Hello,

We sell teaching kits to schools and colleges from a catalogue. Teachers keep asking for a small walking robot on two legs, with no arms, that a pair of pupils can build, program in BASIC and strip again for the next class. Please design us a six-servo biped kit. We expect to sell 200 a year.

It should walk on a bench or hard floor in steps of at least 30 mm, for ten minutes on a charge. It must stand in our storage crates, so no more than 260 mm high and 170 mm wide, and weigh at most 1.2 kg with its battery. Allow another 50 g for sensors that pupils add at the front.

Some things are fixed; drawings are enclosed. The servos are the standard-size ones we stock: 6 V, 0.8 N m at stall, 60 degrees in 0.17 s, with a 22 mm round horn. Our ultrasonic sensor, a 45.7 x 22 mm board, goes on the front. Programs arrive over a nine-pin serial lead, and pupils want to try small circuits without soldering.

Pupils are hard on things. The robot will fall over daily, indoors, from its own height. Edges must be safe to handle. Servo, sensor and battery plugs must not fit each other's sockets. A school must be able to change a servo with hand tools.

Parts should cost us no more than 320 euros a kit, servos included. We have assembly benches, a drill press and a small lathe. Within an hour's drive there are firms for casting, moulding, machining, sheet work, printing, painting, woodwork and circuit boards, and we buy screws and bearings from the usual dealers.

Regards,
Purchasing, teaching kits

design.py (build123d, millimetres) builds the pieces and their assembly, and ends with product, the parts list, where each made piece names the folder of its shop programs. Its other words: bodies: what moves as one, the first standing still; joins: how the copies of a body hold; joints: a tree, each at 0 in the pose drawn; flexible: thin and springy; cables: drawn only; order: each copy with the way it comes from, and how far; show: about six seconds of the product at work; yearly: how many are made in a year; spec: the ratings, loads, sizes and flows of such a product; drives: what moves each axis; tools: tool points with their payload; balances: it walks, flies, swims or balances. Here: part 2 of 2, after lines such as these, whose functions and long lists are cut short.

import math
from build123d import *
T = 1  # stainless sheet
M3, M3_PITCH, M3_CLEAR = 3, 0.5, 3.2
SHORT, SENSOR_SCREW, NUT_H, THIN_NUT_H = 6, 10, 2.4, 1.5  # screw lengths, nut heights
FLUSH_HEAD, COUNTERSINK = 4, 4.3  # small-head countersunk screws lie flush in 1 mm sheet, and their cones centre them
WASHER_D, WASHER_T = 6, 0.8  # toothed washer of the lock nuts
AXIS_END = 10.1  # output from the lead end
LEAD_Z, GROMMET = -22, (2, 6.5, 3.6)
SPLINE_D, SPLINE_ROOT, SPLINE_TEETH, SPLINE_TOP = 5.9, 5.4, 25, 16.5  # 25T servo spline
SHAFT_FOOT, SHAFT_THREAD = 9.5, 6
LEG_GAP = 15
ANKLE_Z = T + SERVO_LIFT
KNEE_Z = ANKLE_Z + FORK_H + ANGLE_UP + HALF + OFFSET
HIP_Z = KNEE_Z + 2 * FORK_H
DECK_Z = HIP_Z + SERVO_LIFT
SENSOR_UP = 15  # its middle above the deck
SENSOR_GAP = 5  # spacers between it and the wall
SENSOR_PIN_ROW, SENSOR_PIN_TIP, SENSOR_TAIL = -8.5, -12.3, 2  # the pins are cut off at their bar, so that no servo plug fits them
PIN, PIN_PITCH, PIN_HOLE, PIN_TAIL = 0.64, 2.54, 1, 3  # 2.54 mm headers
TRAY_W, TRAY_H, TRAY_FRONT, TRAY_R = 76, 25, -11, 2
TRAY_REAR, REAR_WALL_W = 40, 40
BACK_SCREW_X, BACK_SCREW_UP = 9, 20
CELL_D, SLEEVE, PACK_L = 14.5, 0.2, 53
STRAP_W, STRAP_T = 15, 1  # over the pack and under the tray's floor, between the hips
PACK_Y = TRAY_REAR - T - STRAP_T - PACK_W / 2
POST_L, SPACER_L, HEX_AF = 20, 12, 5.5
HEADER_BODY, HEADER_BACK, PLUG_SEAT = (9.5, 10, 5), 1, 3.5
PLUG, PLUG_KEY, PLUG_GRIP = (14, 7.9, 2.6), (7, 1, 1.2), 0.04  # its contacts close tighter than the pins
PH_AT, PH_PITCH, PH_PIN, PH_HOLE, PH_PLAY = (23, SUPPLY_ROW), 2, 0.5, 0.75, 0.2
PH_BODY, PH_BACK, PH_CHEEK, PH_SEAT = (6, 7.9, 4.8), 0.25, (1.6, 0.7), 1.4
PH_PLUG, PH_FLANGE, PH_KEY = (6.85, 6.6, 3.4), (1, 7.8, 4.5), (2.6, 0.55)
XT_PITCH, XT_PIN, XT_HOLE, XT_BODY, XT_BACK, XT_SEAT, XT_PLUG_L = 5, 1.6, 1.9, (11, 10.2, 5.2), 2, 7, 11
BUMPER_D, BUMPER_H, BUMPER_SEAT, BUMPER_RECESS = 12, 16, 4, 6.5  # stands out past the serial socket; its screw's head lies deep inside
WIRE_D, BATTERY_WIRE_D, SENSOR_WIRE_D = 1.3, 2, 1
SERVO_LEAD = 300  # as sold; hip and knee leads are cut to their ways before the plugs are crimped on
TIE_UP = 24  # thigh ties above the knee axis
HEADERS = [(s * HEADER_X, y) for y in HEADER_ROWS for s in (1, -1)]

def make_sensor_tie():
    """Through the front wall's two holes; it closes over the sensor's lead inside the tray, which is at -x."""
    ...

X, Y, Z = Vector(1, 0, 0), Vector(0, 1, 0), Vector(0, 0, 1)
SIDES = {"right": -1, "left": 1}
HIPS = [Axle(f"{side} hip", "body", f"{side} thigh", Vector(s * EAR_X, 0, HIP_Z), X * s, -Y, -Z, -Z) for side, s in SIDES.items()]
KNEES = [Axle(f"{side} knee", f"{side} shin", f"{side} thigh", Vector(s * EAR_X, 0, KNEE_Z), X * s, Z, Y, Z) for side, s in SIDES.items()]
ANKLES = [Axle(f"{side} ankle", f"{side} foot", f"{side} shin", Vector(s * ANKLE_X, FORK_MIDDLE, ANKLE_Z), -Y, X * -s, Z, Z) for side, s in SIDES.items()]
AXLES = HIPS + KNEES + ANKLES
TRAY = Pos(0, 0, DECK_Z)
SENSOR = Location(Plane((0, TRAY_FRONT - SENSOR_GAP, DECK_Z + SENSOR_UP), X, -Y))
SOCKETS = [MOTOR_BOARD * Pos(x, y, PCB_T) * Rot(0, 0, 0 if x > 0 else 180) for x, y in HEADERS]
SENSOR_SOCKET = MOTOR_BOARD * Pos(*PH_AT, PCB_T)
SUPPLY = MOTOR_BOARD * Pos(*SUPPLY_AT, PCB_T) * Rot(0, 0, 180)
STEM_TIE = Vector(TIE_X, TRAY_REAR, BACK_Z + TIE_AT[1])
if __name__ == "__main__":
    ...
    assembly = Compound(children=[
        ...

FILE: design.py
        TRAY * Pos(0, TRAY_FRONT + T, BACK_SCREW_UP) * Rot(0, 0, -90) * make_sensor_tie(),  # Sensor tie-1
    ])


# ---- The product


def copies(name, n, each=1):
    """The n-th set of so many copies of a piece."""
    return [f"{name}-{(n - 1) * each + k + 1}" for k in range(each)]


def bolted(name, n, each=2):
    return copies(f"{name} screw", n, each) + copies(f"{name} nut", n, each)


def one(n, *names):
    return [f"{name}-{n}" for name in names]


NUMBERED = list(enumerate(AXLES, 1))
bodies = {"body": [], **{f"{side} {link}": [] for side in SIDES for link in ("thigh", "shin", "foot")}}
for n, a in NUMBERED:
    bodies[a.holder_body] += one(n, "Servo holder", "Servo case", "Bearing inner ring", "Pivot screw", "Pivot nut") + bolted("Ear", n)
    bodies[a.fork_body] += one(n, "U bracket", "Servo output", "Servo horn", "Spline screw", "Bearing outer ring") + bolted("Horn", n)
for n, side in enumerate(SIDES, 1):
    bodies[f"{side} thigh"] += one(n, "Thigh tie") + bolted("Thigh", n)
    bodies[f"{side} shin"] += one(n, "Shin angle") + bolted("Shin", n) + bolted("Knee", n)
    bodies[f"{side} foot"] += one(n, "Foot") + bolted("Foot", n, 3)

# Hips and knees: plus swings the leg below backward. The back plate ends the hip's backward swing. Ankles: plus lifts the foot's edge at -x.
# An ankle needs over 25 degrees to push the weight across on to the other foot.
HIP_RANGE, KNEE_RANGE, ANKLE_RANGE = [-55, 32], [-45, 45], [-35, 35]
joints = [
    *[{"name": a.name, "type": "hinge", "on": a.holder_body, "moves": a.fork_body, "at": a.at, "axis": X, "range": HIP_RANGE} for a in HIPS],
    *[{"name": a.name, "type": "hinge", "on": a.fork_body, "moves": a.holder_body, "at": a.at, "axis": X, "range": KNEE_RANGE} for a in KNEES],
    *[{"name": a.name, "type": "hinge", "on": a.fork_body, "moves": a.holder_body, "at": a.at, "axis": Y, "range": ANKLE_RANGE} for a in ANKLES],
]


def put(what, way, travel=30):
    return {"put": what if isinstance(what, list) else [what], "from": way, "travel": travel}


def along(what, *moves):
    return {"put": what if isinstance(what, list) else [what], "path": list(moves)}


def pivot_steps(n):
    """Done while the holder is still empty, so that the nut is held in the open."""
    a = AXLES[n - 1]
    return [
        put(one(n, "Bearing outer ring", "Bearing inner ring"), -a.out, 10),
        put(one(n, "Pivot screw"), -a.out, 15),
        put(one(n, "Pivot nut"), a.out, 15),
    ]


def servo_steps(n, *way_in):
    """The servo, centred and with its horn on, slides in between the tabs. The horn is screwed to the fork first, and that puts
    the spline in line with the pivot; then the ears are screwed down where they lie. The knee is bent to free its upper ear screw."""
    a = AXLES[n - 1]
    return [
        along(one(n, "Servo case", "Servo output", "Servo horn"), *way_in),
        put(copies("Horn nut", n, 2), Y if a in KNEES else a.lead, 50),
        put(copies("Horn screw", n, 2), a.out),
        put(one(n, "Spline screw"), a.out),
        along(copies("Ear screw", n, 2), a.out * 7, Y * 40) if a in KNEES else put(copies("Ear screw", n, 2), a.out),
        along(copies("Ear nut", n, 2), a.out * -3, a.lift * (25 if a in HIPS else 50)),
    ]


def leg_steps(n):
    """Leg n is built aside, from the foot up to the hip's holder. Shin angle and thigh forks are tightened with their edges
    against a try square, which sets the axes parallel; their nuts stay within reach for trimming the toe."""
    hip, knee, ankle = n, n + 2, n + 4
    return [
        {"put": one(n, "Foot")},
        put(copies("Foot screw", n, 3), -Z, 10),
        put(one(ankle, "Servo holder"), Z),
        put(copies("Foot nut", n, 3), Z),
        put(one(ankle, "U bracket"), Z),
        *pivot_steps(ankle),
        *servo_steps(ankle, Z * 22, AXLES[ankle - 1].lead * -70),
        {"group": f"knee {n}", "steps": [
            {"put": one(n, "Shin angle")},
            put(one(knee, "Servo holder"), Y, 40),
            put(copies("Knee screw", n, 2), -Y),
            put(copies("Knee nut", n, 2), Y, 40)]},
        put(f"@knee {n}", Z, 50),
        put(copies("Shin screw", n, 2), Z, 70),
        along(copies("Shin nut", n, 2), -Z * 5, AXLES[ankle - 1].lead * 40),
        {"group": f"thigh {n}", "steps": [
            {"put": one(knee, "U bracket")},
            put(one(hip, "U bracket"), Z),
            put(copies("Thigh screw", n, 2), Z, 50),
            put(copies("Thigh nut", n, 2), -Z, 50)]},
        put(f"@thigh {n}", Z, 50),
        *pivot_steps(knee),
        *servo_steps(knee, Y * 50),
        put(one(hip, "Servo holder"), Z),
        *pivot_steps(hip),
    ]


order = [
    {"put": ["Body tray-1"]},
    *[step for n, a in enumerate(HIPS, 1) for step in (
        {"group": f"leg {n}", "steps": leg_steps(n)},
        put(f"@leg {n}", -Z),
        put(copies("Tray screw", n, 3), Z, 40),
        along(copies("Tray nut", n, 3), -Z * 32, -Y * 50),
        *servo_steps(n, -Z * 21, -Y * 70))],
    {"group": "back plate", "steps": [{"put": ["Back plate-1"]}, put(copies("Plate screw", 1, 4), -Y, 10), put(copies("Controller post", 1, 4), Y)]},
    put("@back plate", Y),
    put(copies("Back screw", 1, 2), -Y, 70),
    put(copies("Back nut", 1, 2), Y),
    {"put": ["Sensor tie-1"], "in_place": "threaded"},  # both ends lie open inside the tray, and are closed there over the lead
    put(copies("Sensor spacer", 1, 2), -Y),
    # The sensor comes to this step with its lead soldered on, and is changed as one with it: two screws, a tie and the plug
    put(["Sensor board-1", "Sensor pin bar-1", *copies("Sensor transducer", 1, 2), *copies("Sensor gauze", 1, 2), *copies("Sensor pin", 1, 3)], -Y),
    put(copies("Sensor screw", 1, 2), -Y),
    along(copies("Sensor nut", 1, 2), Y * 5, Z * 40),
    along("Battery cradle-1", Z * 28, -Y * 80),  # in under the back plate's top bar
    {"group": "controller", "steps": [
        {"put": ["Controller board-1"]},
        put("Stacking socket-1", -Y),
        put("Serial socket-1", Y),
        put("Breadboard-1", Y),
        put("Module socket-1", Y),
        put("Jumper socket-1", Y),
        put("BASIC module-1", Y),
        put(copies("Board spacer", 1, 4), -Y),
        put(copies("Spacer screw", 1, 4), Y),
        {"group": "motor board", "steps": [
            {"put": ["Motor board-1"]},
            put([*copies("Lead header", 1, len(HEADERS)), "Sensor socket-1", "Battery socket-1", "Stacking header-1"], Y)]},
        put("@motor board", -Y),
        put(copies("Motor board screw", 1, 4), -Y)]},
    put("@controller", Y),
    put(copies("Bumper", 1, 4), Y),
    put(copies("Controller screw", 1, 4), Y),
    put("Battery pack-1", Z, 60),
    {"put": ["Battery strap-1"], "in_place": "threaded"},
    put([f"Lead plug-{n}" for n, (x, y) in enumerate(HEADERS, 1) if x < 0], X),
    put([f"Lead plug-{n}" for n, (x, y) in enumerate(HEADERS, 1) if x > 0], -X),
    put("Sensor plug-1", -X),
    {"put": ["Thigh tie-1", "Thigh tie-2", "Stem tie-1"], "in_place": "tied"},
    put("Battery plug-1", X),
]

BROWN, RED, ORANGE, BLACK, WHITE = "#5e3128 plastic", "#c8281e plastic", "#f07828 plastic", "black plastic", "white plastic"


def flat_lead(way, d, finishes, first_pitch, last_pitch):
    """Wires side by side along a way of (body, point, heading, across); they fan out to the pitch of their terminals at the ends."""
    wires = [{"d": d, "finish": finish, "through": []} for finish in finishes]
    for k, (body, point, heading, across) in enumerate(way):
        heading, across = Vector(heading).normalized(), Vector(across)
        across = (across - heading * across.dot(heading)).normalized() * (first_pitch if k == 0 else last_pitch if k >= len(way) - 3 else d)
        for i, wire in enumerate(wires):
            wire["through"].append([body, Vector(point) + across * (i - (len(wires) - 1) / 2), heading])
    return wires


def mirrored(s, way):
    """A way that is written for the left side, on side s."""
    return [(body, *(Vector(s * x, y, z) for x, y, z in vectors)) for body, *vectors in way]


def level_turn(body, centre, r, angles, across):
    """Points on a level circle, anticlockwise or clockwise as the angles run."""
    sense = 90 if angles[-1] > angles[0] else -90
    return [(body, Vector(centre) + X.rotate(Axis.Z, a) * r, X.rotate(Axis.Z, a + sense), across) for a in angles]


def into_plug(end, r, first_angle):
    """Beside the motor board and round a level arc into a plug: from -90 it comes outward, from 0 rearward."""
    s = math.copysign(1, end.X)
    return mirrored(s, level_turn("body", (abs(end.X), end.Y - r, end.Z), r, range(first_angle, 91, 45), Z * -s))


def plug_end(n):
    return (SOCKETS[n] * Pos(PLUG_SEAT + PLUG[0], 0, HEADER_BODY[2] / 2)).position


def hip_way(s):
    """From the servo's front, back under it inside the thigh, and round toward the stem's tie."""
    z = STEM_TIE.Z
    if s < 0:
        return [("body", (-15, -21.5, HIP_Z - 6.5), (0.7, 0, -1), (-0.6, 0.65, -0.45)), ("body", (-12, -13, HIP_Z - 15), (0, 1, -0.5), (-1, 0, -0.2)),
                ("body", (-14, 10, HIP_Z - 19), (-0.05, 1, -0.2), -X), ("body", (-12, 31, z - 1), (0.7, 0.8, -0.4), (-0.7, 0.4, -0.5)), ("body", (0, 36, z - 8), (1, 0.05, 0), -Z)]
    return [("body", (16.5, -21, HIP_Z - 7.5), (-0.3, 0, -1), (-0.4, -0.9, 0.1)), ("body", (18, -12.5, HIP_Z - 16.5), (0.35, 1, -0.25), (-0.7, 0.05, -0.7)),
            ("body", (31, 18, HIP_Z - 18), (0.1, 1, -0.2), (-1, 0, -0.5)), ("body", (30, 32, z - 1), (-0.4, 0.6, -1), (-1, 0, 0.4)), ("body", (21, 35.5, z - 9), (-1, 0.1, 0), Z)]


def ankle_way(a, s):
    """A free loop behind the shin, the slack for ankle and knee; then up between the knee servo and its pivot."""
    return mirrored(s, [(a.holder_body, (15.5, 22, ANKLE_Z + 5), (-0.2, 0.9, 0.5), (-0.7, 0.3, -0.6)), (a.fork_body, (18.5, 39, ANKLE_Z + 29), Z, -X),
                        (a.fork_body, (15.5, 19, KNEE_Z - 32), (-0.2, -1, 0.5), (-0.7, 0.3, 0.6)), (a.fork_body, (13.3, 6.5, KNEE_Z - 14), Z, Y),
                        (a.fork_body, (13.3, 5.8, KNEE_Z + 7), (0, -0.15, 1), Y)])


def knee_way(a, s):
    """A bow forward over the servo: the slack for the knee."""
    return mirrored(s, level_turn(a.holder_body, (16.3, -9, KNEE_Z + 20), 4.7, range(0, -181, -45), Z))


def thigh_way(s, thigh, layer):
    """Through the thigh's tie, up behind the webs toward the hip's axis, and down in a loop: the slack for the hip."""
    x, z, shift = LEG_GAP / 2 + T + 0.8 + 2.2 * layer, KNEE_Z + TIE_UP, 1.4 * layer
    way = mirrored(s, [(thigh, (x, 2.5, z), (0, 0.35 + 0.35 * layer, 1), Y), (thigh, (x, 14, z + 11), (0, 0.4, 1), Y), (thigh, (LEG_GAP / 2 + shift, 15, HIP_Z - 23), (0, 0.55, 1), Y)])
    y, z = STEM_TIE.Y - 0.8 - shift, STEM_TIE.Z
    if s < 0:
        return way + [("body", (-5 - shift, 30, z + 0.5), (0.15, 0.9, -1), -Y), ("body", (-5.5 - shift, 34, z - 10), (0.1, 0.1, -1), -Y),
                      ("body", (2, y - 2, z - 17), (1, 0.2, 0.15), (0.2, -0.9, -0.3))]
    return way + [("body", (19, 30 - shift, z + 6), (1, 0.7, -0.1), (0.3, -0.5, -0.8)), ("body", (29, y - 2, z - 1), (0, 0.3, -1), -X), ("body", (20.5, y, z - 9), -X, Z)]


def servo_way(n):
    a, s = AXLES[n], (-1, 1)[n % 2]
    thigh, layer = HIPS[n % 2].fork_body, 2 - n // 2  # in the stem's tie the ankle leads lie against the plate, the hip leads in front
    start = (a.holder_body, (a.servo * Pos(AXIS_END + GROMMET[0], 0, LEAD_Z)).position, a.lead)
    if a in HIPS:
        way = [(*start, Z * s), *hip_way(s)]
    elif a in KNEES:
        way = [(*start, Y), *knee_way(a, s), *thigh_way(s, thigh, layer)]
    else:
        way = [(*start, -Z), *ankle_way(a, s), *thigh_way(s, thigh, layer)]
    x, y, z = STEM_TIE + Vector(4.8 + 2.2 * s, -0.8 - 1.4 * layer, 0)
    turn_z = z + 19 + 6 * layer
    way += [("body", (x, y, z), Z, X)]
    if s < 0:
        way += [("body", (-4, y, turn_z - 4), (-1, 0, 0.6), (0.6, 0, 1)), ("body", (-18, TRAY_REAR, turn_z), (-1, 0.9, 0.2), Z)]
    else:
        way += [("body", (x + 1, y, turn_z - 10), (0.25, 0, 1), X), ("body", (20, TRAY_REAR + 1, turn_z), (1, 0.9, 0.7), (0.4, 0.3, -1))]
    return way + into_plug(plug_end(n), 4.2, -90)


def sensor_way():
    """From the tails of its pins straight through the front wall's window, up under its tie, and round the battery's end."""
    tail = (SENSOR * Pos(0, SENSOR_PIN_ROW, -SENSOR_TAIL)).position  # the pins in front are cut off; the lead is soldered on behind
    end = (SENSOR_SOCKET * Pos(PH_SEAT + PH_PLUG[0], 0, PH_BODY[2] / 2)).position
    y, z = TRAY_FRONT + T + SENSOR_WIRE_D / 2, DECK_Z + BACK_SCREW_UP
    return [("body", tail, Y, X), ("body", (0, y, tail.Z + 5), Z, X), ("body", (0, y, z), Z, X), ("body", (-5, y + 1, z + 5), -X, Z),
            ("body", (-26, y + 2, z + 2), (-1, 0.1, 0), Z), ("body", (-33, 0, z + 2), (-0.15, 1, 0), Z), *into_plug(end, 4, 0)]


def battery_way():
    end = (SUPPLY * Pos(XT_SEAT + XT_PLUG_L, 0, XT_BODY[2] / 2)).position
    return [("body", (PACK_L / 2, PACK_Y + 3, DECK_Z + 19), X, -Z), ("body", (37, PACK_Y + 12, DECK_Z + 20), (0.35, 1, 0.2), -Z), *into_plug(end, 7, 0)]


# Rails. Battery: 6 V NiMH (5 to 7 V), through the XT30 plug and a 10 A fuse to the motor board's MOSFET. The slide switch on the
#   controller's open face holds the MOSFET on; it is the stop, and cuts all.
#   Servo rail: up to 1 A a servo walking and 2 A at a start, to headers J1 to J6, each through a resettable fuse of its own
#   (holds 1.1 A, trips from 1.95 A, and in 0.3 s at 8 A), which guards a jammed servo, its 3 A plug and its lead.
#   With all six starting the rail sags to 4.75 V, and to 4 V on a spent pack.
#   Logic rail: 5 V, 0.1 A, from a regulator behind a step-up converter, which holds it down to 2.5 V on the servo rail; to the
#   sensor's JST PH socket J7 and through the stacking header to the controller.
# Each servo holds its own driver and potentiometer; its lead is brown ground, red 6 V, orange pulses. There are no brakes.
#   Left ankle J6 on P9, knee J4 on P10, hip J2 on P11; the sensor on P12; right hip J1 on P13, knee J3 on P14, ankle J5 on P15.
#   The jumper socket carries P0 to P7, 5 V and ground for the pupils' circuits.
cables = [
    *[wire for n in range(len(AXLES)) for wire in flat_lead(servo_way(n), WIRE_D, (BROWN, RED, ORANGE), WIRE_D, PIN_PITCH)],
    *flat_lead(sensor_way(), SENSOR_WIRE_D, (BLACK, RED, WHITE), PIN_PITCH, PH_PITCH),
    *flat_lead(battery_way(), BATTERY_WIRE_D, (BLACK, RED), BATTERY_WIRE_D, XT_PITCH),
]


STEP, LIFT, LEAN, PUSH = 15, 40, 14, 35  # degrees in a walk: hip's swing, lifted thigh, standing ankle, pushing ankle


def stride(right, left, right_ankle, left_ankle, seconds):
    """Each knee undoes its hip's swing, so that the soles stay level from heel to toe."""
    legs = {"right hip": right, "right knee": -right, "left hip": left, "left knee": -left}
    return {"move": {**legs, "right ankle": right_ankle, "left ankle": left_ankle}, "seconds": seconds}


def tapped(start, end):
    return {"male": False, "d": M3, "pitch": M3_PITCH, "from": [0, 0, start], "to": [0, 0, end]}


def standoff(length, grams):
    return {"bought": f"hexagon standoff M3 x {length}, female-female, 5.5 across flats, aluminium", "material": "aluminium", "finish": "aluminium", "grams": grams,
            "threads": [tapped(0, length / 2), tapped(length, length / 2)]}


def sheet(folder):
    return {"folder": folder, "material": "stainless steel 304", "finish": "stainless steel"}


SERVO = f"hobby servo, standard size, 50 g, metal gears, 6 V 2 A, 0.8 N m, with round horn and {SERVO_LEAD} mm lead"
BEARING = "flanged ball bearing FRW144, 3.175 x 6.35 x 2.38, extended inner ring"
PING = "ultrasonic distance sensor Parallax PING 28015, 5 V 35 mA, 3 to 300 cm"
# Screws that meet a plain nut, a standoff or the spline are bought with a nylon locking patch
SCREW, NUT = {"bought": f"ISO7045 M3x{SHORT}", "finish": "zinc steel"}, {"bought": "ISO4032 M3", "finish": "zinc steel"}
LOCK_NUT = {"bought": "hexagon nut M3 with captive toothed lock washer", "material": "steel", "finish": "zinc steel", "grams": 0.45, "threads": [tapped(WASHER_T, WASHER_T + NUT_H)]}
FLUSH_SCREW = {"bought": f"countersunk screw M3 x {SHORT}, small head {FLUSH_HEAD} mm, 90 degrees, cross recess", "material": "steel", "finish": "zinc steel", "grams": 0.3,
               "threads": [{**tapped(-T, -SHORT), "male": True}]}
TIE = {"bought": "cable tie 2.5 x 100, nylon, 80 N", "material": "pa66", "finish": "black plastic", "grams": 0.3, "flexible": True}

product = {
    "name": "Bipedus 06 six-servo walking robot",
    "yearly": 200,
    "pieces": {
        "Body tray": sheet("body_tray"),
        "Servo holder": sheet("servo_holder"),
        "U bracket": sheet("u_bracket"),
        "Shin angle": sheet("shin_angle"),
        "Foot": sheet("foot"),
        "Back plate": {"folder": "back_plate", "material": "aluminium 5052-H32", "finish": "#323c78 paint"},
        "Battery cradle": {"folder": "battery_cradle", "material": "PA12", "finish": "white plastic"},
        "Controller board": {"folder": "controller_board", "material": "FR4", "finish": "#2f7040 plastic"},
        "Motor board": {"folder": "motor_board", "material": "FR4", "finish": "#2f7040 plastic"},
        "Servo case": {"bought": SERVO, "material": "pa6, glass-filled", "finish": "black plastic", "grams": 48.8},
        "Servo output": {"bought": SERVO, "material": "brass", "finish": "brass", "grams": 1.2, "threads": [tapped(SPLINE_TOP, SPLINE_TOP - SHAFT_THREAD)]},
        "Servo horn": {"bought": SERVO, "material": "pom", "finish": "black plastic", "grams": 1.2},
        "Spline screw": {**SCREW, "finish": "blackened steel"},
        "Bearing outer ring": {"bought": BEARING, "material": "bearing steel 100Cr6", "finish": "steel", "grams": 0.25},
        "Bearing inner ring": {"bought": BEARING, "material": "bearing steel 100Cr6", "finish": "steel", "grams": 0.1},
        **{f"{name} screw": SCREW for name in ("Ear", "Horn", "Pivot", "Thigh", "Knee", "Spacer", "Motor board")},
        **{f"{name} screw": FLUSH_SCREW for name in ("Foot", "Shin", "Tray", "Back", "Plate")},
        **{f"{name} screw": {**SCREW, "bought": f"ISO7045 M3x{SENSOR_SCREW}"} for name in ("Sensor", "Controller")},
        **{f"{name} nut": NUT for name in ("Ear", "Horn", "Thigh", "Back", "Sensor")},
        **{f"{name} nut": LOCK_NUT for name in ("Knee", "Shin", "Tray", "Foot")},
        "Pivot nut": {**NUT, "bought": "ISO4035 M3"},
        "Sensor board": {"bought": PING, "material": "FR4", "finish": "#245a82 plastic", "grams": 4.5},
        "Sensor transducer": {"bought": PING, "material": "aluminium", "finish": "aluminium", "grams": 2},
        "Sensor gauze": {"bought": PING, "material": "steel gauze", "finish": "#3c3832 paint", "grams": 0.1},
        "Sensor pin": {"bought": PING, "material": "brass", "finish": "tin", "grams": 0.03},
        "Sensor pin bar": {"bought": PING, "material": "pbt", "finish": "black plastic", "grams": 0.1},
        "Sensor spacer": {"bought": f"round spacer M3 x {SENSOR_GAP}, bore 3.2, outside 6, nylon", "material": "pa6", "finish": "natural white nylon", "grams": 0.09},
        "Controller post": standoff(POST_L, 1.05),
        "Board spacer": standoff(SPACER_L, 0.65),
        "Stacking socket": {"bought": "board-to-board socket 1x10, 2.54 mm pitch, 3 A", "material": "pbt, glass-filled", "finish": "black plastic", "grams": 0.4},
        "Stacking header": {"bought": "board-to-board header 1x10, 2.54 mm pitch, 3 A", "material": "pbt, glass-filled", "finish": "black plastic", "grams": 0.6},
        "Serial socket": {"bought": "D-sub socket DE-9, upright, for boards, with jack posts", "material": "pbt in a steel shell", "finish": "tin", "grams": 6},
        "Breadboard": {"bought": "solderless breadboard, 170 points, self-adhesive", "material": "ABS", "finish": "white plastic", "grams": 13},
        "Module socket": {"bought": "DIP socket, 24 pins, 2.54 mm pitch, 15.24 mm between rows", "material": "pbt, glass-filled", "finish": "black plastic", "grams": 2},
        "BASIC module": {"bought": "BASIC Stamp 2 module Parallax BS2-IC, 24 pins, 5 V", "material": "FR4", "finish": "#2f7040 plastic", "grams": 5},
        "Jumper socket": {"bought": "board-to-board socket 1x10, 2.54 mm pitch, 3 A", "material": "pbt, glass-filled", "finish": "black plastic", "grams": 0.4},
        "Bumper": {"bought": f"rubber foot {BUMPER_D} x {BUMPER_H}, recessed for an M3 screw, with steel washer", "material": "rubber", "finish": "black plastic", "grams": 2},
        "Lead header": {"bought": "shrouded pin header 1x3, 2.54 mm pitch, angled, keyed, 3 A", "material": "pbt, glass-filled", "finish": "black plastic", "grams": 0.5},
        "Lead plug": {"bought": "servo plug 1x3, 2.54 mm pitch, keyed, 3 A", "material": "pbt, glass-filled", "finish": "black plastic", "grams": 0.4},
        "Sensor socket": {"bought": "JST PH header S3B-PH-K, 1x3, 2 mm pitch, angled, keyed, 2 A", "material": "pa66", "finish": "natural white nylon", "grams": 0.2},
        "Sensor plug": {"bought": "JST PH plug PHR-3 with crimp contacts, 1x3, 2 mm pitch, keyed, 2 A", "material": "pa66", "finish": "natural white nylon", "grams": 0.15},
        "Battery socket": {"bought": "XT30 board connector, angled, male contacts, 15 A", "material": "pa6", "finish": "yellow plastic", "grams": 1.2},
        "Battery plug": {"bought": "XT30 cable plug, female contacts, 15 A", "material": "pa6", "finish": "yellow plastic", "grams": 1},
        "Battery pack": {"bought": "NiMH battery pack 6 V 1600 mAh, 5 x AA, hump, with PTC breaker", "material": "cells in pvc sleeve", "finish": "#1f8f6a plastic", "grams": 130},
        "Battery strap": {"bought": f"hook-and-loop strap {STRAP_W} x 200", "material": "nylon fabric", "finish": "black fabric", "grams": 1, "flexible": True},
        "Thigh tie": TIE,
        "Stem tie": TIE,
        "Sensor tie": TIE,
    },
    "bodies": bodies,
    "joins": [
        *[[f"Bearing outer ring-{n}", f"U bracket-{n}", "glue"] for n, a in NUMBERED],  # wicking retaining compound
        *[[name, "Motor board-1", "solder"] for name in (*copies("Lead header", 1, len(HEADERS)), "Sensor socket-1", "Battery socket-1", "Stacking header-1")],
        *[[*one(n + 1, "Lead plug", "Lead header"), "press"] for n in range(len(HEADERS))],  # plugs hold by their contact springs and pull off by hand
        ["Sensor plug-1", "Sensor socket-1", "press"],
        ["Battery plug-1", "Battery socket-1", "press"],
        ["BASIC module-1", "Module socket-1", "press"],
        *[[name, "Controller board-1", "solder"] for name in ("Stacking socket-1", "Serial socket-1", "Module socket-1", "Jumper socket-1")],
        ["Breadboard-1", "Controller board-1", "glue"],
        ["Battery strap-1", "Battery pack-1", "tie"],  # closed by hook and loop, and opened to change the pack
        ["Battery strap-1", "Body tray-1", "tie"],
        ["Thigh tie-1", "U bracket-3", "tie"],
        ["Thigh tie-2", "U bracket-4", "tie"],
        ["Stem tie-1", "Back plate-1", "tie"],
        ["Sensor tie-1", "Body tray-1", "tie"],
    ],
    "joints": joints,
    "drives": [{"joint": a.name, "by": one(n, "Servo case", "Servo output"), "rated": 0.3, "peak": 0.8, "speed": 350} for n, a in NUMBERED],
    "balances": True,
    "cables": cables,
    "order": order,
    "tools": [{"on": "Body tray-1", "at": [0, TRAY_FRONT, DECK_Z + SENSOR_UP], "payload_kg": 0.05}],  # further sensors
    # One foot's outer edge pushes the weight over the other foot; then that leg swings through, 37 mm a step
    "show": [
        stride(0, 0, LEAN, PUSH, 0.7),
        stride(0, -LIFT, LEAN, LEAN, 0.6),
        stride(STEP, -STEP, LEAN, PUSH, 0.5),
        stride(STEP, -STEP, 0, 0, 0.5),
        stride(STEP, -STEP, -PUSH, -LEAN, 0.7),
        stride(-LIFT, 0, -LEAN, -LEAN, 0.8),
        stride(-STEP, STEP, -PUSH, -LEAN, 0.5),
        stride(-STEP, STEP, 0, 0, 0.5),
        stride(-STEP, STEP, LEAN, PUSH, 0.7),
        stride(0, 0, LEAN, PUSH, 0.6),
        stride(0, 0, 0, 0, 0.5),
    ],
    "spec": {"size": [153, None, 234], "grams": 1090, "volts": 6},
}
